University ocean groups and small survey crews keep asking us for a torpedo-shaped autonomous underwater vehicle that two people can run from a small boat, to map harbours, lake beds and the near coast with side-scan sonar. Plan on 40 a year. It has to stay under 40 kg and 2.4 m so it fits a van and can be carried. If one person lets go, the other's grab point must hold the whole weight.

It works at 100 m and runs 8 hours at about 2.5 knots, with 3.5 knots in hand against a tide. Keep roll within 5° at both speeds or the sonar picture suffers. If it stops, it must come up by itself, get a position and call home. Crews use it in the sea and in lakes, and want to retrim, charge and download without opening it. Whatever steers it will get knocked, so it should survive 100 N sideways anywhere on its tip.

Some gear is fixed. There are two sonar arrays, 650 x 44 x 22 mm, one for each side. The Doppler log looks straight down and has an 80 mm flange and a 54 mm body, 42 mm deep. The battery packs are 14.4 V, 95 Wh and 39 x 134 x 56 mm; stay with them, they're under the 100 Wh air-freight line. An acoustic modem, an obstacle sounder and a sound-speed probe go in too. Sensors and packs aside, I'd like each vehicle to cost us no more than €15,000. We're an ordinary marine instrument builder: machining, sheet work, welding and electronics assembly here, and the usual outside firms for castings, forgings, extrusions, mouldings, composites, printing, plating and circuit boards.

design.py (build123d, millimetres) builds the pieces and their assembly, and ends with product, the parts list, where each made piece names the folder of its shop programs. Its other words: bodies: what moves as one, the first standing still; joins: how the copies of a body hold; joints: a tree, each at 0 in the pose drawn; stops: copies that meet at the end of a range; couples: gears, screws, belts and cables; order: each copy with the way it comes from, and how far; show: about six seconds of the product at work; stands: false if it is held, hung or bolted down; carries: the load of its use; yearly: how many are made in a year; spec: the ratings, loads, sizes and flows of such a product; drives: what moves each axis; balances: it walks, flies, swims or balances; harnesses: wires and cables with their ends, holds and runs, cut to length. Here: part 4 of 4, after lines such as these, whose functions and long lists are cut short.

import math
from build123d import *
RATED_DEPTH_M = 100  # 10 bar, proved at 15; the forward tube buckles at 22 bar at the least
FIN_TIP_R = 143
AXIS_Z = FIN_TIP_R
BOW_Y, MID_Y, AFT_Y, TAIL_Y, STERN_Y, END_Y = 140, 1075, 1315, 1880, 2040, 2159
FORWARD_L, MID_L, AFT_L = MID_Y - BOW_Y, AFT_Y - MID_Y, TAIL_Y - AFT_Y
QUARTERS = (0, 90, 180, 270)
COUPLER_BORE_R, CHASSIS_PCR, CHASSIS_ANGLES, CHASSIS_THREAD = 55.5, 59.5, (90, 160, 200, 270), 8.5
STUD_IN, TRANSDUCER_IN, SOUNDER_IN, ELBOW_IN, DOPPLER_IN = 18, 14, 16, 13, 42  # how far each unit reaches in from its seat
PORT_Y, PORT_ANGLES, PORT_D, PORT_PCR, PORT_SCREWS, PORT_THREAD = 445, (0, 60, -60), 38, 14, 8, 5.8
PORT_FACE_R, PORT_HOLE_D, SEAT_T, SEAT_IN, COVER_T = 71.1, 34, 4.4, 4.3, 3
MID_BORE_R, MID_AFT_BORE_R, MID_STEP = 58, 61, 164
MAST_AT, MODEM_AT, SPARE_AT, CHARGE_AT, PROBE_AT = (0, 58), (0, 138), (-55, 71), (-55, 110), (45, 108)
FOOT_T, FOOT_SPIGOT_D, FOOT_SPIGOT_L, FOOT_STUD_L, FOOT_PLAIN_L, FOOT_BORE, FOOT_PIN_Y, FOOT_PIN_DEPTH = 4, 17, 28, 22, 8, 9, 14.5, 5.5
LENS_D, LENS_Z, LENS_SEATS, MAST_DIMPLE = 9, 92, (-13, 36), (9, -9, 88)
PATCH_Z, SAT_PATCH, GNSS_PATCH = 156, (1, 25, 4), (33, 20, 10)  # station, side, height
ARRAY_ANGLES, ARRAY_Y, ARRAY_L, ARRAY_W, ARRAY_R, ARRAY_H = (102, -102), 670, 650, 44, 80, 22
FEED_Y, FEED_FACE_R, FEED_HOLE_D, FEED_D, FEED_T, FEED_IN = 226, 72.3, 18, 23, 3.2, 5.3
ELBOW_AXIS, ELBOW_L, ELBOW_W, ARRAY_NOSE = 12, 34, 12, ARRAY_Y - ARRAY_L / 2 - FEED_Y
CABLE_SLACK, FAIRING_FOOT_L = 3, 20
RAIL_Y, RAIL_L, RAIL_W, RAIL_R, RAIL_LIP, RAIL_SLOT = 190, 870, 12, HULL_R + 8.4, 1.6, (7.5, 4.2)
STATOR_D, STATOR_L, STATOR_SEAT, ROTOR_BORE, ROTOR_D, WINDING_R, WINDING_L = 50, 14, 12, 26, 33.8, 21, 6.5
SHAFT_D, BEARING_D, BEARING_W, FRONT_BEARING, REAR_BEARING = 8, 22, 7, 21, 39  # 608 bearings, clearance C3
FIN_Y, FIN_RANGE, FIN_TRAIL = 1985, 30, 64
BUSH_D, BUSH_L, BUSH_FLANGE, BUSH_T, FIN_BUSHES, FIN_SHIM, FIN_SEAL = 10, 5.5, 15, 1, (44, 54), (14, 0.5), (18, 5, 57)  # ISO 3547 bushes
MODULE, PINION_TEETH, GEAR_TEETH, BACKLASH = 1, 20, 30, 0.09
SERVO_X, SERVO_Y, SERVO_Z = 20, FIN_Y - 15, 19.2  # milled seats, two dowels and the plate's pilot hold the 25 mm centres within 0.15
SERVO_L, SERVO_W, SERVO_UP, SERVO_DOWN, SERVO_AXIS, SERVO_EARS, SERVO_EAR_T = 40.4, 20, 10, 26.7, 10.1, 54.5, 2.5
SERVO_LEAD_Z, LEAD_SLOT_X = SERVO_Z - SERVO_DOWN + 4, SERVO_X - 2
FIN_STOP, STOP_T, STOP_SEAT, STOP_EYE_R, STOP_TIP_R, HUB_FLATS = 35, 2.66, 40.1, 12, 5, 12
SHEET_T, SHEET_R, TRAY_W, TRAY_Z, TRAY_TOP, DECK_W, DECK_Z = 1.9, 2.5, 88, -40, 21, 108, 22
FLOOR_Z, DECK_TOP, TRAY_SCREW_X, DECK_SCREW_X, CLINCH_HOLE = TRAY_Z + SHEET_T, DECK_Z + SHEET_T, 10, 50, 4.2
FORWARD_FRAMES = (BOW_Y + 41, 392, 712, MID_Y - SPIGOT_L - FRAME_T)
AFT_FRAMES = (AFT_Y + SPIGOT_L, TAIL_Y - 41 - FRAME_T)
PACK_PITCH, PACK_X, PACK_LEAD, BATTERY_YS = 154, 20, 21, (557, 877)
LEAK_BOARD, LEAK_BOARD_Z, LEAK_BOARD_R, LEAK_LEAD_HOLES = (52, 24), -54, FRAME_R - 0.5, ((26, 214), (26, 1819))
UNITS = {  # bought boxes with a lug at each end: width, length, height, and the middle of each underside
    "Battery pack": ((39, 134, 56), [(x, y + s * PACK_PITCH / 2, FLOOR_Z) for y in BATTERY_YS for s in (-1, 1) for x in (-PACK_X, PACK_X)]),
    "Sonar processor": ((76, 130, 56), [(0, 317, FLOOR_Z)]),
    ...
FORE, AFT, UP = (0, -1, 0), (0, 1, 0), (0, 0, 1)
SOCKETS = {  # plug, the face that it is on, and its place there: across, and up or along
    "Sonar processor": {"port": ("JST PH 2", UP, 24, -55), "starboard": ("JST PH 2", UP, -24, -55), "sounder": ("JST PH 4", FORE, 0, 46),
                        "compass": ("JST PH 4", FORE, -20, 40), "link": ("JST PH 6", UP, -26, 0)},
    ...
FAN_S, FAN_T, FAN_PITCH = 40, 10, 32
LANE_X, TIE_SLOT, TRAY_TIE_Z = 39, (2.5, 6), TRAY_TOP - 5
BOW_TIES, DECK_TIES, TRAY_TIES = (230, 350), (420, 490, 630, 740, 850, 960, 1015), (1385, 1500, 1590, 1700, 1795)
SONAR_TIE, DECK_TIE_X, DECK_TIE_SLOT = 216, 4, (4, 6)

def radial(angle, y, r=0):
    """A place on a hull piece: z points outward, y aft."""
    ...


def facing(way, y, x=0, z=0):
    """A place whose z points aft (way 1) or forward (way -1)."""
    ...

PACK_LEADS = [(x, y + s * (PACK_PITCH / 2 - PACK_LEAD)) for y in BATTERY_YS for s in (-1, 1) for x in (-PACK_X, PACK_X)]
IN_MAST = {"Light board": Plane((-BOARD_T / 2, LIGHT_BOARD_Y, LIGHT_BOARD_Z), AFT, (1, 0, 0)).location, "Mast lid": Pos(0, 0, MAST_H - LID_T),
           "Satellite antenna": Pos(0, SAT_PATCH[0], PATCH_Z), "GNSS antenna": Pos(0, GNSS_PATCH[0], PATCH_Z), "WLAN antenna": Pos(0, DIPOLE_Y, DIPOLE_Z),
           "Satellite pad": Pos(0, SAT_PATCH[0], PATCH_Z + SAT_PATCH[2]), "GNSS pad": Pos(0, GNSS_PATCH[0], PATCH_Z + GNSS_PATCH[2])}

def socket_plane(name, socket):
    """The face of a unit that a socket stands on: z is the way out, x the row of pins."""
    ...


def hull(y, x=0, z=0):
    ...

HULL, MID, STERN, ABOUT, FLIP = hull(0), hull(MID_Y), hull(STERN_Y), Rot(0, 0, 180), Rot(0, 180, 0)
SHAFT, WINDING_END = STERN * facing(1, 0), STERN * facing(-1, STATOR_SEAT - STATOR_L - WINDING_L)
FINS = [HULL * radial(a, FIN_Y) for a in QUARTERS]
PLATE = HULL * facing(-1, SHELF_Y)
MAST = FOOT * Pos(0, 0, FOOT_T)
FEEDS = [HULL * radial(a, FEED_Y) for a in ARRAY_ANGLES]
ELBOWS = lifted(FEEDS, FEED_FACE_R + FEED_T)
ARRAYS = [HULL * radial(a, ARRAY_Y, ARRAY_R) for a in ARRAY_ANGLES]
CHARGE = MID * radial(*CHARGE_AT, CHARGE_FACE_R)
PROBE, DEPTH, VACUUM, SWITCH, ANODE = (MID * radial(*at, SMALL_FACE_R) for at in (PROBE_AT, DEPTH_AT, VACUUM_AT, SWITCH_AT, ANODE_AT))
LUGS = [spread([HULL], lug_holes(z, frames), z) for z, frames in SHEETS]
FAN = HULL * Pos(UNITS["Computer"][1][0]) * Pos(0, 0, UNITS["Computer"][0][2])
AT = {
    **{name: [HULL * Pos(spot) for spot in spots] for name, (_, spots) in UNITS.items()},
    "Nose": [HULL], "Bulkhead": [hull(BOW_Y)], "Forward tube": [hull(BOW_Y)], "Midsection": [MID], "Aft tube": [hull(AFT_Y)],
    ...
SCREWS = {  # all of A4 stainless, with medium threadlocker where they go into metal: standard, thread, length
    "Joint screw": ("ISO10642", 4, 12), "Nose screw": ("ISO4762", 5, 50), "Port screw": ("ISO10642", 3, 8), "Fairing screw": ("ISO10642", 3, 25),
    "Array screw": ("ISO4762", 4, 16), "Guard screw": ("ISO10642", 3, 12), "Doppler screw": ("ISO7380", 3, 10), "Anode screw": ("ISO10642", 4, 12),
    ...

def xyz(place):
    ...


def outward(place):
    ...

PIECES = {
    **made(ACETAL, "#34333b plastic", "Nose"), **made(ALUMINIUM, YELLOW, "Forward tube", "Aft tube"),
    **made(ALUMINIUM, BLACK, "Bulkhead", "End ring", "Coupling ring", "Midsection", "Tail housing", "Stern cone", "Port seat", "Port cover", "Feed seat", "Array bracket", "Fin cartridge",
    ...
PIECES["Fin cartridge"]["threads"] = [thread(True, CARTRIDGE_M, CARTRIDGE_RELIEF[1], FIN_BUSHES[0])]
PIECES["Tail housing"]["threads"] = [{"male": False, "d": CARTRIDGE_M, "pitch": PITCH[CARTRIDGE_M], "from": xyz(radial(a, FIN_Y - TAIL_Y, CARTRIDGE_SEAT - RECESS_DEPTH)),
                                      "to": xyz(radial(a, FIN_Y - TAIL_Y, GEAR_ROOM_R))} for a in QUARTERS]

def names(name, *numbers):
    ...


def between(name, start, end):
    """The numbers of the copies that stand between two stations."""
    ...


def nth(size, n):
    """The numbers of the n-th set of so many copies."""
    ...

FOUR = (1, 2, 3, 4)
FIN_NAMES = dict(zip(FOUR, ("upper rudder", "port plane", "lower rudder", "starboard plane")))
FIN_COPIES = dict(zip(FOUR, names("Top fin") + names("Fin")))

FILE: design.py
LUG_NUMBERS = [range(1 + sum(map(len, LUGS[:k])), 1 + sum(map(len, LUGS[:k + 1]))) for k in range(3)]
JOINS = [
    *[[copy, "Forward tube-1", "glue"] for copy in names("End ring", 1, 2) + names("Port seat") + names("Feed seat") + names("Array bracket") + names("Fairing foot") + names("Keel rail")],
    *[[copy, "Aft tube-1", "glue"] for copy in names("End ring", 3, 4) + names("Keel shoe")],
    *[[copy, "Mast-1", "glue"] for name in ("Mast foot", "Mast lens", "Mast window", "Mast potting", *IN_MAST) for copy in names(name)],
    ["Mast dowel-1", "Midsection-1", "press"], *[[copy, "Servo core-1", "press"] for copy in names("Core dowel")],
    *[[f"Handle grip-{k}", f"Handle core-{k}", "overmould"] for k in (1, 2)],
    *[join for k, tube in zip(FOUR, 2 * ["Forward tube-1"] + 2 * ["Aft tube-1"])
      for join in ([f"Handle post-{k}", tube, "glue"], [f"Band-{k}", f"Handle post-{k}", "clamp"], [f"Band-{k}", tube, "clamp"])],
    *[[f"Shoe insert-{k}", f"Keel shoe-{k}", "press"] for k in (1, 2)],
    *[[copy, "Propeller ring-1", "press"] for copy in names("Ring insert")],
    ["Motor stator-1", "Stern cone-1", "glue"], ["Motor rotor-1", "Rotor hub-1", "glue"], ["Drive pin-1", "Propeller shaft-1", "press"],
    *[[copy, "Stern cone-1", "press"] for copy in names("Shaft seal")], ["Bore circlip-1", "Stern cone-1", "snap"],
    *[[copy, "Propeller shaft-1", "press"] for copy in names("Shaft bearing inner")],
    *[[copy, f"Fin cartridge-{k}", "press"] for k in FOUR for copy in names("Fin bush", *nth(2, k)) + names("Fin seal", k)],
    *[[f"Fin stop-{k}", f"Fin gear-{k}", "glue"] for k in FOUR],
    *[[f"Fin insert-{k}", FIN_COPIES[k], "glue"] for k in FOUR],
    *[[copy, sheet, "press"] for sheet, numbers in zip(("Battery tray-1", "Deck-1", "Electronics tray-1"), LUG_NUMBERS) for copy in names("Clinch nut", *numbers)],
    *[[copy, "Deck-1", "press"] for copy in names("Standoff", *nth(8, 1))], *[[copy, "Electronics tray-1", "press"] for copy in names("Standoff", *nth(4, 3))],
    *[[copy, tray, "press"] for k, tray in ((1, "Battery tray-1"), (2, "Electronics tray-1")) for copy in names("Wall nut", *nth(4, k))],
]
BODIES = {
    "hull": ["Midsection-1"],
    "propeller": [copy for name in ("Propeller shaft", "Propeller", "Rotor hub", "Rotor key", "Motor rotor", "Shaft bearing inner", "Drive pin", "Shaft washer", "Shaft nut",
                                    "Propeller washer", "Propeller nut") for copy in names(name)],
    **{fin: [FIN_COPIES[k], *[f"{name}-{k}" for name in ("Fin insert", "Fin shaft", "Fin screw", "Fin shim", "Fin circlip", "Fin gear", "Fin stop", "Gear screw")]] for k, fin in FIN_NAMES.items()},
    **{f"{fin} servo": [f"{name}-{k}" for name in ("Servo output", "Servo pinion", "Pinion washer", "Pinion screw")] for k, fin in FIN_NAMES.items()},
}


def hinge(name, place, swing=0):
    return {"name": name, "type": "hinge", "on": "hull", "moves": name, "at": xyz(place), "axis": outward(place), **({"range": [-swing, swing]} if swing else {})}


GEARING = GEAR_TEETH / PINION_TEETH
JOINTS = [*[hinge(fin, FINS[k - 1] * Pos(0, 0, FIN_BUSHES[1]), FIN_STOP) for k, fin in FIN_NAMES.items()], hinge("propeller", SHAFT * Pos(0, 0, REAR_BEARING)),
          *[hinge(f"{fin} servo", AT["Servo pinion"][k - 1]) for k, fin in FIN_NAMES.items()]]


# ================================================================ order of assembly
DOWN = (0, 0, -1)


def put(copy_names, way=None, travel=0):
    step = {"put": [copy_names] if isinstance(copy_names, str) else copy_names}
    return {**step, "from": list(way), "travel": travel} if way else step


def fit(name, travel, numbers=(), sign=1):
    """Steps that bring copies in along their own axes; those that lie parallel go together."""
    ways = {}
    for k in numbers or range(1, len(AT[name]) + 1):
        ways.setdefault(tuple(sign * v for v in outward(AT[name][k - 1])), []).append(f"{name}-{k}")
    return [put(same, way, travel) for way, same in ways.items()]


def drive_in(name, numbers=()):
    return fit(name, SCREWS[name][2] + 2, numbers)


def one_by_one(name, travel, numbers):
    return [step for k in numbers for step in fit(name, travel, [k])]


def bearing(k, way, travel):
    return put([f"Shaft bearing inner-{k}", f"Shaft bearing outer-{k}"], way, travel)


def group(name, *steps):
    return {"group": name, "steps": list(steps)}


def cartridge_steps(k):
    out = outward(FINS[k - 1])
    inward = [-v for v in out]
    return [group(f"cartridge {k}", put(f"Fin cartridge-{k}"), *fit("Fin bush", 15, nth(2, k)), *fit("Fin shaft", 35, [k]), *fit("Fin shim", 40, [k]),
                  *fit("Fin circlip", 35, [k]), *fit("Fin seal", 35, [k])), put(f"@cartridge {k}", out, 40),
            group(f"gear {k}", put(f"Fin gear-{k}"), *fit("Fin stop", 5, [k])), {"put": [f"@gear {k}"], "path": [[14 * v for v in inward], [0, -160, 0]]}]


def chassis_steps(tray, frames, sheet, k):
    span = frames[0] - 5, frames[-1] + 15
    numbers = between("Chassis frame", *span)
    return [put(tray), *fit("Clinch nut", 5, LUG_NUMBERS[sheet]), *fit("Wall nut", 5, nth(4, k)), *fit("Tray grommet", 8, [k]),
            group(f"end frame {k}", put(f"Chassis frame-{numbers[0]}"), *fit("Leak probe", 15, [k]), *drive_in("Probe screw", nth(2, k)), *fit("Probe nut", 12, nth(2, k))),
            put(f"@end frame {k}", DOWN, 80), put([f"Root frame-{k}", *[f"Chassis frame-{n}" for n in numbers[1:]]], DOWN, 80),
            *drive_in("Tray screw", between("Tray screw", *span)), put(names("Tray shim", *nth(2, k)), UP, 50), *drive_in("Wall screw", nth(4, k))]


def nut_inside(k, reach):
    """A fitting's nut comes in by the front mouth of its section."""
    return {"put": [f"Fitting nut-{k}"], "path": [[25 * v for v in outward(AT["Fitting nut"][k - 1])], [0, -reach, 0]]}


def handle_steps(k):
    return [*[{"put": [copy], "in_place": "threaded"} for copy in names("Band", *nth(2, k))],
            group(f"handle {k}", put(f"Handle core-{k}"), put(f"Handle grip-{k}", UP, 30)), put(f"@handle {k}", UP, 40), *drive_in("Handle screw", nth(2, k))]


TAIL_STEPS = group(
    "tail", put("Tail housing-1"),
    group("stern", put("Stern cone-1"),
          group("shaft", put("Propeller shaft-1"), bearing(1, FORE, 45), bearing(2, AFT, 70), *fit("Rotor key", 10)), put("@shaft", AFT, 90),
          *fit("Bore circlip", 65), *fit("Shaft seal", 65, [1]), *fit("Seal spacer", 60), *fit("Shaft seal", 55, [2]),
          group("rotor", put("Rotor hub-1"), *fit("Motor rotor", 20)), put("@rotor", FORE, 55), *fit("Shaft washer", 30), *fit("Shaft nut", 30),
          *fit("Motor stator", 50), *one_by_one("Stern O-ring", 15, (1, 2))),
    put("@stern", AFT, 35), *drive_in("Stern screw"), *fit("Cartridge O-ring", 15), *[step for k in FOUR for step in cartridge_steps(k)], *drive_in("Gear screw"),
    group("servo module", put("Servo core-1"), *fit("Core dowel", 10), *[put([f"Servo case-{k}", f"Servo output-{k}"], outward(FINS[k % 4]), 25) for k in FOUR],
          *drive_in("Servo screw"), *fit("Servo pinion", 10), *fit("Pinion washer", 10), *drive_in("Pinion screw"),
          group("plate", put("Servo plate-1"), *fit("Plate grommet", 8), *fit("Pillar", 10), *drive_in("Pillar screw")), put("@plate", FORE, 20), *drive_in("Core screw")),
    {"put": ["@servo module"], "path": [[0, -1.6, 0], [0, -170, 0]], "lead": -160, "at": xyz(PLATE)},  # a slight twist brings the four pinions into mesh
    *drive_in("Plate screw"), *fit("Tail board", 60), *drive_in("Board screw", nth(4, 4)),
    *[step for k in FOUR for step in (group(f"fin {k}", put(FIN_COPIES[k]), *fit("Fin insert", 35, [k], -1)), put(f"@fin {k}", outward(FINS[k - 1]), 40))],
    *drive_in("Fin screw"), *fit("Drive pin", 25), *fit("Propeller", 45), *fit("Propeller washer", 15), *fit("Propeller nut", 15),
    group("ring", put("Propeller ring-1"), *fit("Ring insert", 10), *fit("Ring strut", 20), *drive_in("Ring screw")), put("@ring", AFT, 175), *drive_in("Strut screw"),
    *fit("Anode", 10, [2]), *drive_in("Anode screw", [2]), *one_by_one("Hull O-ring", 20, nth(2, 6)))

ORDER = [
    put("Midsection-1"), *fit("Small port O-ring", 10, range(3, 8)), *fit("Large port O-ring", 10, (4, 5, 6)), *fit("Mast dowel", 10),
    *fit("Port cover", 10, [4]), *drive_in("Port screw", nth(PORT_SCREWS, 4)),
    put(["Sound-speed probe-1", "Probe collar-1"], outward(PROBE), 25), put(["Charge socket-1", "Locking sleeve-1"], outward(CHARGE), 25), *[nut_inside(k, 130) for k in (3, 4, 5)],
    *fit("Depth sensor", 20), *fit("Magnetic switch", 20), *fit("Modem transducer", 25), *fit("Probe guard", 35), *drive_in("Guard screw"),
    group("mast", put("Mast-1"), put("Light board-1", UP, 110), *fit("WLAN antenna", 80), *fit("Mast window", 10), *fit("Mast lens", 10), *fit("Satellite antenna", 20), *fit("GNSS antenna", 20),
          *fit("Satellite pad", 20), *fit("GNSS pad", 20), *fit("Mast lid", 10), put("Mast foot-1", DOWN, 35), {"put": ["Mast potting-1"], "in_place": "poured"}),
    put("@mast", UP, 30), {"put": ["Mast nut-1"], "path": [[0, 0, -25], [0, -80, 0]]},
    *fit("Doppler O-ring", 20), *fit("Doppler log", 60), *drive_in("Doppler screw"), *fit("Anode", 10, [1]), *drive_in("Anode screw", [1]),
    *[step for k, way in ((1, FORE), (2, AFT)) for step in (group(f"coupling {k}", put(f"Coupling ring-{k}"), *one_by_one("Hull O-ring", 20, range(4 * k - 1, 4 * k + 3))),
                                                          put(f"@coupling {k}", way, 40))],
    *drive_in("Joint screw", nth(24, 2)),
    group("battery chassis", *chassis_steps("Battery tray-1", FORWARD_FRAMES, 0, 1), *fit("Battery pack", 75), *fit("Sonar processor", 75), *fit("Compass", 75), *drive_in("Unit screw", LUG_NUMBERS[0]),
          group("deck", put("Deck-1"), *fit("Clinch nut", 5, LUG_NUMBERS[1]), *fit("Standoff", 10, nth(8, 1), -1), *fit("Battery board", 15), *drive_in("Board screw", nth(8, 1)),
                *[step for name in ("Desiccant", "Radio unit", "Acoustic modem") for step in fit(name, 40)], *drive_in("Unit screw", LUG_NUMBERS[1])),
          put("@deck", UP, 20), *drive_in("Deck screw")),
    put("@battery chassis", FORE, 30), *drive_in("Chassis screw", nth(4, 1)),
    group("electronics chassis", *chassis_steps("Electronics tray-1", AFT_FRAMES, 2, 2), *fit("Standoff", 10, nth(4, 3), -1), *fit("Power board", 65), *drive_in("Board screw", nth(4, 3)),
          *[step for name in ("Computer", "Drive converter", "Motor driver") for step in fit(name, 75)], *drive_in("Unit screw", LUG_NUMBERS[2]), *fit("Fan", 15), *drive_in("Fan screw")),
    put("@electronics chassis", AFT, 30), *drive_in("Chassis screw", nth(4, 2)),
    group("aft hull", put("Aft tube-1"), put("End ring-3", FORE, 70), put("End ring-4", AFT, 70), *fit("Keel shoe", 10), *fit("Shoe insert", 20), *fit("Handle post", 10, nth(2, 2))),
    put("@aft hull", AFT, AFT_L), *drive_in("Joint screw", nth(12, 5)),
    TAIL_STEPS, put("@tail", AFT, 40), *drive_in("Joint screw", nth(12, 6)),
    group("forward hull", put("Forward tube-1"), put("End ring-1", FORE, 70), put("End ring-2", AFT, 70), *fit("Port seat", 12), *fit("Feed seat", 12), *fit("Array bracket", 10), *fit("Keel rail", 10),
          *fit("Fairing foot", 10), *fit("Handle post", 10, nth(2, 1)), *fit("Small port O-ring", 10, (1, 2)), *[put([f"Sonar penetrator-{k}", f"Side-scan array-{k}"], outward(FEEDS[k - 1]), 18) for k in (1, 2)],
          *drive_in("Array screw"), nut_inside(1, 150), nut_inside(2, 150), *fit("Cable fairing", 30), *drive_in("Fairing screw"),
          *fit("Large port O-ring", 10, (1, 2, 3)), *fit("Port cover", 10, (1, 2, 3)), *drive_in("Port screw", nth(3 * PORT_SCREWS, 1))),
    put("@forward hull", FORE, FORWARD_L), *drive_in("Joint screw", nth(12, 2)),
    group("bow", put("Bulkhead-1"), *one_by_one("Hull O-ring", 20, (1, 2)), *fit("Large port O-ring", 10, [7]), *fit("Obstacle sounder", 20)),
    put("@bow", FORE, 40), *drive_in("Joint screw", nth(12, 1)), put("Nose-1", FORE, 60), *drive_in("Nose screw"),
    *handle_steps(1), *handle_steps(2), *fit("Keel weight", 15), *drive_in("Keel screw"), *fit("Vacuum plug", 20),
    put(names("Trim nut"), FORE, RAIL_L), *fit("Trim weight", 15), *drive_in("Trim screw"),
]


# ================================================================ wiring
# BUS 14.4 V, 17 A at full thrust on empty packs: eight packs -> pack leads -> battery boards (3 A time-lag fuse and diode each) -> power loom (AWG14, XT60) -> both relays on the power board.
#   Each pack's gauge gives volts, amps, charge and temperature: pack lead -> SMBus switch on its battery board -> signal loom -> computer.
#   A resistor in the 0 V of these cables, and of the tail's link, keeps return currents out of them.
# CHARGE 24 V, 5 A: wet socket -> charge lead -> 7 A fuse and two diodes -> power loom (AWG18) -> the charger in each pack.
# DRIVE 14.4 V, 12.5 A on empty packs, 15 A at most: drive relay (16 A) -> 15 A blade fuse -> hot-swap switch
#   -> converter supply (AWG12, XT60) -> converter -> 48 V, 2.7 A -> motor driver
#   -> phase and Hall leads -> tail board -> motor leads -> stator (3.5 A, 10 A peak).
#   The switch ramps up 150 ms after the relay has closed, and latches off in microseconds at 40 A (5 A a pack), before any pack's fuse or cut-out.
#   Under that the blade fuse (270 A2s) goes before the packs' (24 A and 1,290 A2s together), so a fault in the drive leaves computer, radio and strobe alive.
# +12V, 3 A: main relay -> 9 to 36 V converter on the power board -> computer, whose fused ports feed the fan, Doppler log, depth sensor and probe by their leads,
#   and sonar, radio and modem by the signal loom; the sonar feeds compass and sounder, the radio the light board. The survey leaves by Ethernet to the radio, then by WLAN.
# TAIL 14.4 V: main relay -> 3 A fuse -> aft loom -> tail board -> two rails of 5 V, 3 A -> servo leads (1.5 A each at stall); commands come by the control loom.
#   The rudders' leads end in JST PH plugs and the planes' in JST XA, so that a rudder can't be plugged in as a plane.
# Stop: the magnetic switch drops both relays. It, the watchdog or a plugged charger opens the drive relay and the hot-swap switch, and the vehicle floats up.
#   Either cuts the drive alone; the computer reads the relay's contact back, and starts no mission if it has stuck.
# A wet probe or a low battery leaves the drive on: the computer ends the mission and drives to the surface.
def at(x, y, z):
    return [x, y, AXIS_Z + z]


def header(board, ref):
    return {"board": board, "ref": ref, "keyed": "label"}


def socket(unit, name):
    place = AT[unit][0] * socket_plane(unit, name).location
    return {"on": f"{unit}-1", "by": SOCKETS[unit][name][0], "at": xyz(place), "out": outward(place), "row": [1, 0, 0], "keyed": "label"}


def lead(copy, place, by="lead"):
    return {"on": copy, "by": by, "at": xyz(place), "out": outward(place), "row": [round(v, 5) + 0.0 for v in place.x_axis.direction]}


def stud_lead(name, length, k=1):
    return lead(f"{name}-{k}", AT[name][k - 1] * Pos(0, 0, -length) * FLIP)


def threaded(end):
    return {**end, "fitted_in_place": True}


def fork(x, y, z):
    return {"at": at(x, y, z), "along": list(AFT)}


def deck_ties(side, stations, r):
    return {f"tie {y}": {"tie": "Deck-1", **fork(side * LANE_X, y, DECK_TOP + r)} for y in stations}


def tray_ties(side, stations, r):
    return {f"tie {y}": {"tie": "Battery tray-1" if y < MID_Y else "Electronics tray-1", **fork(side * (TRAY_W - SHEET_T) / 2, y, TRAY_TOP + r)} for y in stations}


def taped(copy, place):
    return {"tape": {"by": "tape", "on": copy, **fork(*xyz(place))}}


def at_mouth(angle, r):
    """Tape in the aft coupling ring, 33 mm inside its mouth."""
    return taped("Coupling ring-2", radial(angle, AFT_Y, COUPLER_BORE_R - r))


def later(end):
    """An end or hold that waits for the electronics chassis."""
    return {**end, "after": BENCH}


def tied(stations):
    """A run's way from tie to tie."""
    return [f"tie {stations[0]}", *[word for a, b in zip(stations, stations[1:]) for word in (b - a + 1, f"tie {b}")]]


def wires(a, b, cores):
    return [[net, f"{a}.{pin}", f"{b}.{pin}", wire, amps] for pin, (net, wire, amps) in enumerate(cores, 1)]


def pair(net, size, amps, colour="red", back="GND"):
    return [(net, f"{size} {colour}", amps), (back, f"{size} black", amps)]


def screened(a, b, amps, signals=("TX", "RX")):
    """A twisted-pair cable for a unit's data, and for its supply if it draws any; its screen is joined to 0 V."""
    cores = [*[("+12V", "red", amps), ("GND", "black", amps)] * bool(amps), *[(net, colour, 0.01) for net, colour in zip(signals, ("white", "green", "orange", "blue"))]]
    return {"kind": f"{len(cores)}x0.08 screened twisted-pair cable", "d": 2.8 if len(cores) == 4 else 3.4, "from": a, "to": b,
            "cores": [[net, str(pin), str(pin), colour, load] for pin, (net, colour, load) in enumerate(cores, 1)]}

def coax(kind, d):
    return {"kind": kind, "d": d, "from": "a", "to": "b", "amps": 0.3}


def link(name, after, a, b, way, cores=(), cable=None, cover="twisted", holds=None):
    """A harness with two ends."""
    return {"name": name, "after": after, "ends": {"a": a, "b": b}, "holds": holds or {}, "runs": [{"via": ["a", *way, "b"], **({} if cable else {"cover": cover})}],
            "wires": wires("a", "b", cores), "cables": [cable] if cable else []}


POWER, TAIL, BENCH, DECKED = "Power board-1", "Tail board-1", "Chassis screw-8", "Deck screw-6"
OPEN_AFT = "Chassis screw-4"  # what passes the midsection is led through it and taped while its aft mouth is still open
TRUNK, TRUNK_AUX = pair("BUS", "AWG14 silicone", 8.5)[::-1], [("CHARGE", "AWG18 silicone orange", 2.5), ("LEAK", "AWG22 silicone blue", 0.01)]  # pin 1 of an XT60 is minus
SMBUS, SIGNAL_PORTS = ("HOST_SDA", "HOST_0V", "HOST_SCL", "HOST_0V"), ("sonar", "radio", "modem", "bank 1", "bank 2")
PHASES = [(net, f"AWG20 silicone {colour}", 3.5) for net, colour in zip("UVW", ("yellow", "green", "blue"))]
HALL = [(f"HALL_{net}", f"AWG28 {colour}", 0.02) for net, colour in zip(("5V", "A", "B", "C", "0V"), ("red", "yellow", "green", "blue", "black"))]
SERIAL = [("COMMAND", "AWG26 white", 0.01), *pair("REPLY", "AWG26", 0.01, "green", "LINK_0V")]
LEAK_PAIR, ETHERNET = pair("LEAK", "AWG26", 0.01, "blue"), ("TX+", "TX-", "RX+", "RX-")
MAST_Y = MID_Y + MAST_AT[1]


def mast_lead(name, end, port, x, y, shaft, inside, below, **conductors):
    """The leads are cast into the mast's resin, their jackets etched and their braids soaked, and leave it at the foot's mouth."""
    potting = {"by": "glue", "on": "Mast foot-1", "at": at(x, MAST_Y + y, PORT_FACE_R - FOOT_STUD_L + 1), "along": list(DOWN)}
    way = [*[xyz(MAST * Pos(p)) for p in shaft], at(x, MAST_Y + y, 100)]
    return link(name, "Mast foot-1", end, {**threaded(socket("Radio unit", port)), "after": OPEN_AFT},
                [inside, *way, "potting", below, at(x - 3, MAST_Y - 18, 31)], holds={"potting": potting}, **conductors)


def sonar_leads(k, s, side):
    """The penetrator's lead is long enough to leave the tube, and plugs in at its mouth to a tail on the chassis."""
    plug = {"by": "JST SM 2", "at": at(34 * s, 176, 30), "row": [1, 0, 0], "keyed": "label"}
    cores = pair("ECHO", "AWG26 PTFE", 0.3, "white")
    return [link(f"Sonar tail {k}", DECKED, socket("Sonar processor", side), {**plug, "out": list(AFT), "mates": f"Sonar lead {k}.b"},
                 [66, at(26 * s, 250, 36), f"tie {SONAR_TIE}", 33], cores, holds=tray_ties(s, [SONAR_TIE], 1.2)),
            link(f"Sonar lead {k}", "@forward hull", stud_lead("Sonar penetrator", ELBOW_IN, k), threaded({**plug, "out": list(FORE), "mates": f"Sonar tail {k}.b"}),
                 [230, at(52 * s, 230, 2), at(48 * s, 234, 30), at(26 * s, 213, 47), at(12 * s, 175, 40), at(20 * s, 152, 32)], cores)]


def pack_lead(k):
    (x, y), board, n = PACK_LEADS[k], k // 4, k % 4 + 1
    return link(f"Pack lead {k + 1}", DECKED, lead(f"Battery pack-{k + 1}", hull(y, x, FLOOR_Z + UNITS["Battery pack"][0][2])), header(f"Battery board-{board + 1}", f"J{n}"),
                [58, at(x, y, 40), at(0.86 * x, y + math.copysign(9, BATTERY_YS[board] - y), 53)],
                [*pair(f"PACK{n}", "AWG22 silicone", 1.5), (f"CHARGE{n}", "AWG22 silicone orange", 0.65),
                 (f"SDA{n}", "AWG26 white", 0.01), (f"SCL{n}", "AWG26 green", 0.01)])


def servo_lead(k):
    """A plane's housing is wider than the core's slot and the grommet: its crimped contacts click into it after threading."""
    turn, plug = HULL * Rot(0, QUARTERS[k - 1], 0), header(TAIL, f"J{k}")
    way = [xyz(turn * Pos(p)) for p in ((SERVO_X, 1936, SERVO_LEAD_Z), (7, 1905, 7), (4, 1886, 10), (2, 1878, 16))]
    return link(f"Servo lead {k}", "Board screw-16", lead(f"Servo case-{k}", turn * facing(-1, SERVO_Y - SERVO_AXIS, SERVO_X, SERVO_LEAD_Z)), plug if k % 2 else threaded(plug),
                [110, *way], [(f"PULSE{k}", "AWG26 white", 0.01), *pair("+5V" if k % 2 else "+5V_PLANES", "AWG26", 0.6)])


HARNESSES = [
    *[pack_lead(k) for k in range(8)], *[servo_lead(k) for k in FOUR],
    link("Bow probe lead", DECKED, header("Leak probe-1", "J1"), header("Battery board-1", "J6"),
         [115, at(8, 212, -48), at(*LEAK_LEAD_HOLES[0], TRAY_Z), at(32, 214, 8), *tied(BOW_TIES), 72, at(40, 388, 28), *tied(DECK_TIES[:2]), 70, at(32, 524, 48)], LEAK_PAIR,
         holds={**tray_ties(1, BOW_TIES, 1.2), **deck_ties(1, DECK_TIES[:2], 1.2)}),
    link("Compass lead", DECKED, socket("Compass", "link"), socket("Sonar processor", "compass"), [60, at(-18, 220, 0)], [*pair("+12V", "AWG28", 0.03), *SERIAL[:2]]),
    {"name": "Power loom", "after": OPEN_AFT,
     "ends": {**{f"{name} {k}": header(f"Battery board-{k}", ref) for k in (1, 2) for name, ref in (("bank", "J5"), ("aux", "J7"))},
              **{f"j{k}": later(header(POWER, f"J{k}")) for k in (1, 2, 9, 10)}},
     "holds": {**deck_ties(1, DECK_TIES[2:5], 3.8), **deck_ties(1, DECK_TIES[5:], 5.6), **at_mouth(70, 5.8),
               **{name: later(tie) for name, tie in tray_ties(1, TRAY_TIES[:2], 5.6).items()}},
     "runs": [{"via": ["bank 1", 85, at(34, 568, 38), *tied(DECK_TIES[2:6])], "cover": "twisted"}, ["aux 1", 72, at(32, 590, 50), "tie 630"],
              {"via": ["bank 2", 95, at(30, 888, 42), "tie 960"], "cover": "twisted"}, ["aux 2", 80, at(32, 910, 50), "tie 960"],
              {"via": [*tied(DECK_TIES[5:]), 303, "tape", 73, *tied(TRAY_TIES[:2])], "cover": "braid"},
              ["tie 1500", 90, at(26, 1535, 32), "j1"], ["tie 1500", 105, at(30, 1550, 32), "j2"], ["tie 1500", 95, at(8, 1532, 18), "j9"], ["tie 1500", 125, at(12, 1545, 40), "j10"]],
     "wires": [wire for k in (1, 2) for wire in wires(f"bank {k}", f"j{k}", TRUNK) + wires(f"aux {k}", f"j{k + 8}", TRUNK_AUX)]},
    link("Charge lead", OPEN_AFT, stud_lead("Charge socket", STUD_IN), later(threaded(header(POWER, "J3"))),
         [160, at(-28, 1205, 22), "tape", 75, *tied(TRAY_TIES[:2]), 90, at(-32, 1540, 14)], pair("CHARGER", "AWG18 silicone", 5, "orange"),
         holds={**at_mouth(-50, 2.6), **{name: later(tie) for name, tie in tray_ties(-1, TRAY_TIES[:2], 2.6).items()}}),
    link("Switch lead", OPEN_AFT, stud_lead("Magnetic switch", STUD_IN), later(threaded(header(POWER, "J4"))),
         [80, at(30, 1275, -26), "tape", 100, "wall", 190, at(39.5, 1520, -28), at(35, 1560, -8)], pair("SWITCH", "AWG26", 0.05, "white", "ON"),
         holds={**at_mouth(120, 1.4), "wall": later({"by": "tape", "on": "Electronics tray-1", **fork(TRAY_W / 2 - SHEET_T - 1.4, 1392, -31)})}),
    {"name": "Signal loom", "after": OPEN_AFT,
     "ends": {"sonar": socket("Sonar processor", "link"), "radio": socket("Radio unit", "link"), "modem": socket("Acoustic modem", "link"),
              **{f"bank {k}": header(f"Battery board-{k}", "J8") for k in (1, 2)}, **{f"{port} port": later(socket("Computer", port)) for port in SIGNAL_PORTS}},
     "holds": {**deck_ties(-1, DECK_TIES[:2], 1.9), **deck_ties(-1, DECK_TIES[2:], 3.4), "gather": fork(-30, 1115, 14), **taped("Coupling ring-2", radial(-80, AFT_Y - 25, COUPLER_BORE_R - 4.5))},
     "runs": [["sonar", 130, at(-31, 345, 47), *tied(DECK_TIES), 110, "gather"], ["radio", 95, "gather"], ["modem", 110, "gather"],
              ["bank 1", 63, "tie 630"], ["bank 2", 73, "tie 960"],
              ["gather", 180, "tape"], *[["tape", length, f"{port} port"] for port, length in zip(SIGNAL_PORTS, (120, 125, 135, 115, 125))]],
     "cables": [screened("sonar", "sonar port", 1, ETHERNET), screened("radio", "radio port", 0.3, ETHERNET), screened("modem", "modem port", 0.35),
                *[screened(f"bank {k}", f"bank {k} port", 0, SMBUS) for k in (1, 2)]]},
    mast_lead("Satellite lead", lead("Satellite antenna-1", MAST * Pos(0, 10, PATCH_Z) * FLIP), "satellite", 0, -2, [(3, 10, LENS_Z), (0, 9, 67)], 184, 114, cable=coax("coax RG178", 1.8)),
    mast_lead("GNSS lead", lead("GNSS antenna-1", MAST * Pos(0, 24.5, PATCH_Z) * FLIP), "gnss", -2.5, 0, [(-2, 15, 125), (-3, 13, LENS_Z), (-2.5, 12, 67)], 187, 117, cable=coax("coax RG178", 1.8)),
    mast_lead("WLAN lead", lead("WLAN antenna-1", AT["WLAN antenna"][0] * Pos(0.5, 0) * FLIP), "wlan", 0, 2.5, [(1.9, 21, LENS_Z), (0, 15, 67)], 148, 124, cable=coax("coax RG178", 1.8)),
    mast_lead("Light lead", {**header("Light board-1", "J1"), "after": "Light board-1"}, "light", 2.6, 0, [(2.6, 1, 67)], 108, 134, cores=pair("STROBE", "AWG28", 0.1)),
    link("Transducer lead", "Mast nut-1", stud_lead("Modem transducer", TRANSDUCER_IN), {**threaded(socket("Acoustic modem", "transducer")), "after": OPEN_AFT},
         [85, at(10, 1198, 42), "tape", 120], pair("PIEZO", "AWG26", 0.5, "white"), holds=taped("Midsection-1", radial(27, 1142, MID_BORE_R - 1.2))),
    link("Probe lead", OPEN_AFT, stud_lead("Sound-speed probe", STUD_IN), later(threaded(socket("Computer", "probe"))), [150, at(22, 1215, 27), "tape", 90],
         cable=screened("a", "b", 0.03), holds=at_mouth(35, 1.6)),
    link("Doppler lead", OPEN_AFT, stud_lead("Doppler log", DOPPLER_IN), later(socket("Computer", "doppler")), [165, at(8, 1220, 2), "tape", 100],
         cable=screened("a", "b", 0.35), holds=at_mouth(140, 1.6)),
    link("Depth lead", OPEN_AFT, stud_lead("Depth sensor", STUD_IN), later(threaded(socket("Computer", "depth"))), [95, at(-10, 1280, -30), "tape", 80],
         cable=screened("a", "b", 0.01), holds=taped("Coupling ring-2", radial(-135, 1328, COUPLER_BORE_R - 1.6))),
    link("Fan lead", BENCH, lead("Fan-1", FAN * facing(1, FAN_S / 2, 0, FAN_T - 2)), socket("Computer", "fan"), [35, at(0, 1493, 45)], pair("+12V", "AWG28", 0.1)),
    link("Computer supply", BENCH, header(POWER, "J8"), socket("Computer", "power"), [95, at(22, 1638, 12), "tie 1590", 105, at(28, 1555, 38), at(4, 1530, 18)],
         [*pair("+12V", "AWG22 silicone", 2.8), ("ENABLE", "AWG26 white", 0.01), LEAK_PAIR[0], ("CONTACT", "AWG26 yellow", 0.01)], holds=tray_ties(1, TRAY_TIES[2:3], 1.9)),
    link("Converter supply", BENCH, {**header(POWER, "J5"), "mm2": 4}, {**socket("Drive converter", "in"), "mm2": 4}, [120, at(18, 1635, 24), at(18, 1685, 22)],
         pair("DRIVE", "AWG12 silicone", 12.5)[::-1]),
    link("Driver supply", BENCH, socket("Drive converter", "out"), socket("Motor driver", "supply"), [65, at(18, 1746, 10)], pair("+48V", "AWG20 silicone", 2.7)),
    {"name": "Aft loom", "after": BENCH,
     "ends": {"j6": header(POWER, "J6"), "j7": header(POWER, "J7"), "probe": header("Leak probe-2", "J1"), "tail": header(TAIL, "J5")}, "holds": tray_ties(1, TRAY_TIES[3:], 1.9),
     "runs": [["j6", 115, at(35, 1640, 18), *tied(TRAY_TIES[3:])], ["j7", 80, at(35, 1670, 16), "tie 1700"], {"via": ["tie 1795", 135, at(32, 1818, 10), at(*LEAK_LEAD_HOLES[1], TRAY_Z), at(12, 1806, -48), "probe"], "cover": "twisted"},
              {"via": ["tie 1795", 240, at(24, 1822, 42), at(-20, 1842, 36), at(-36, 1852, 0), at(-4, 1860, -30), at(30, 1866, -18), "tail"], "cover": "twisted"}],
     "wires": [*wires("j6", "tail", [*pair("TAIL", "AWG22 silicone", 1.5), LEAK_PAIR[0]]), *wires("j7", "probe", LEAK_PAIR)]},
    {"name": "Control loom", "after": BENCH,
     "ends": {"fins": socket("Computer", "tail"), "drive": socket("Computer", "driver"), "driver": socket("Motor driver", "link"), "tail": header(TAIL, "J6")},
     "holds": tray_ties(-1, TRAY_TIES[2:], 1.6),
     "runs": [{"via": via, "cover": "twisted"} for via in (
         ["fins", 85, *tied(TRAY_TIES[2:]), 245, at(-32, 1812, 36), at(4, 1800, 30), at(30, 1830, 20), at(30, 1850, -14), at(0, 1860, -40), "tail"],
         ["drive", 85, "tie 1590"], ["tie 1700", 90, at(-28, 1750, 14), "driver"])],
     "wires": [*wires("fins", "tail", SERIAL), *wires("drive", "driver", [(f"DRIVE_{net}", *rest) for net, *rest in SERIAL])]},
    link("Phase lead", BENCH, socket("Motor driver", "phases"), header(TAIL, "J7"), [225, at(6, 1792, 18), at(-22, 1792, 30), at(-32, 1822, 18), at(-14, 1845, 12), at(22, 1848, 22), at(40, 1862, 12)], PHASES),
    link("Hall lead", BENCH, socket("Motor driver", "hall"), header(TAIL, "J9"), [245, at(-12, 1785, 12), at(-12, 1755, 24), at(-8, 1775, 42), at(2, 1836, 2), at(14, 1866, -32)], HALL),
    link("Motor lead", "Board screw-16", lead("Motor stator-1", WINDING_END * Rot(0, 0, -90) * Pos(0, WINDING_R)), threaded(header(TAIL, "J8")),
         [210, at(11, 2017, 0), at(2.5, 2003, 1), at(2.5, 1900, 0), at(8, 1872, 2), at(22, 1866, 6)], PHASES),
    link("Sensor lead", "Board screw-16", lead("Motor stator-1", WINDING_END * Pos(0, -WINDING_R)), threaded(header(TAIL, "J10")),
         [210, at(0, 2017, -11), at(-1, 2003, -3), at(0, 1900, -4), at(5, 1875, -10), at(13, 1872, -23)], HALL),
    link("Sounder lead", "@forward hull", stud_lead("Obstacle sounder", SOUNDER_IN), socket("Sonar processor", "sounder"),
         [240, at(-18, 172, -8), at(-28, 186, 12), at(0, 198, 34), at(22, 208, 16), at(14, 222, -6)], [*pair("+12V", "AWG28", 0.1), *SERIAL[:2]]),
    *sonar_leads(1, 1, "port"), *sonar_leads(2, -1, "starboard"),
    *[link(f"Array cable {k}", f"Side-scan array-{k}", lead(f"Sonar penetrator-{k}", ELBOWS[k - 1] * facing(1, ELBOW_L, 0, ELBOW_AXIS), "mould"),
           lead(f"Side-scan array-{k}", ARRAYS[k - 1] * facing(-1, -ARRAY_L / 2, 0, FEED_FACE_R + FEED_T + ELBOW_AXIS - ARRAY_R), "mould"),
           [ARRAY_NOSE - ELBOW_L + CABLE_SLACK, xyz(ELBOWS[k - 1] * Pos(10, (ELBOW_L + ARRAY_NOSE) / 2, ELBOW_AXIS))], cable=coax("coax, polyurethane jacket", 5)) for k in (1, 2)],
]


def steer(dive=0, turn=0, roll=0):
    return {"port plane": roll - dive, "starboard plane": roll + dive, "upper rudder": turn + roll, "lower rudder": roll - turn}


product = {
    "name": "Survey AUV",
    "yearly": 40,
    "pieces": PIECES, "bodies": BODIES, "joins": JOINS, "joints": JOINTS, "order": ORDER, "harnesses": HARNESSES,
    "couples": [{"follows": f"{fin} servo", "drive": fin, "ratio": -GEARING, "between": [f"Servo pinion-{k}", f"Fin gear-{k}"]} for k, fin in FIN_NAMES.items()],
    "stops": [{"joint": fin, "at": s * FIN_STOP, "between": [f"Fin stop-{k}", "Tail housing-1"]} for k, fin in FIN_NAMES.items() for s in (1, -1)],
    # On 5 V a servo stalls at 0.85 N m and runs at 300 degrees a second. The propeller is held to 2,500 rpm; at its rated torque it gives about 28 N at 2.1 m/s.
    # Its driver takes 150 W at most, so that the peak torque is there for starting and for shedding weed, not at full speed.
    "drives": [*[{"joint": fin, "by": [f"Servo case-{k}", f"Servo output-{k}"], "rated": 0.4, "peak": 1.2, "speed": 200, "brake": False} for k, fin in FIN_NAMES.items()],
               {"joint": "propeller", "by": ["Motor stator-1", "Motor rotor-1"], "rated": 0.42, "peak": 1.2, "speed": 15000, "brake": False}],
    "balances": True, "stands": False,  # it floats level; ashore it is carried or lies in a cradle
    "carries": [{"on": [copy], "newtons": 360, "way": list(UP)} for copy in names("Handle core")],  # either handle lifts the whole vehicle
    "show": [{"move": {"propeller": -720 * k, **fins}, "seconds": 1, "steady": True} for k, fins in enumerate(
        (steer(dive=FIN_RANGE), steer(dive=-FIN_RANGE), steer(turn=FIN_RANGE), steer(turn=-FIN_RANGE), steer(roll=12), steer()), 1)],
    "spec": {"size": [2 * FIN_TIP_R, END_Y, None], "grams": 36000, "volts": 14.4, "watts": 85, "ip": 68, "depth_m": RATED_DEPTH_M, "run_hours": 8,
             "loads": [{"on": "Propeller-1", "newtons": 40, "way": list(FORE), "at": xyz(AT["Propeller"][0])}, {"joint": "propeller", "newton_metres": 1.2},
                       {"on": "Top fin-1", "newtons": 100, "way": [1, 0, 0], "at": at(0, FIN_Y, FIN_TIP_R)}]},
}
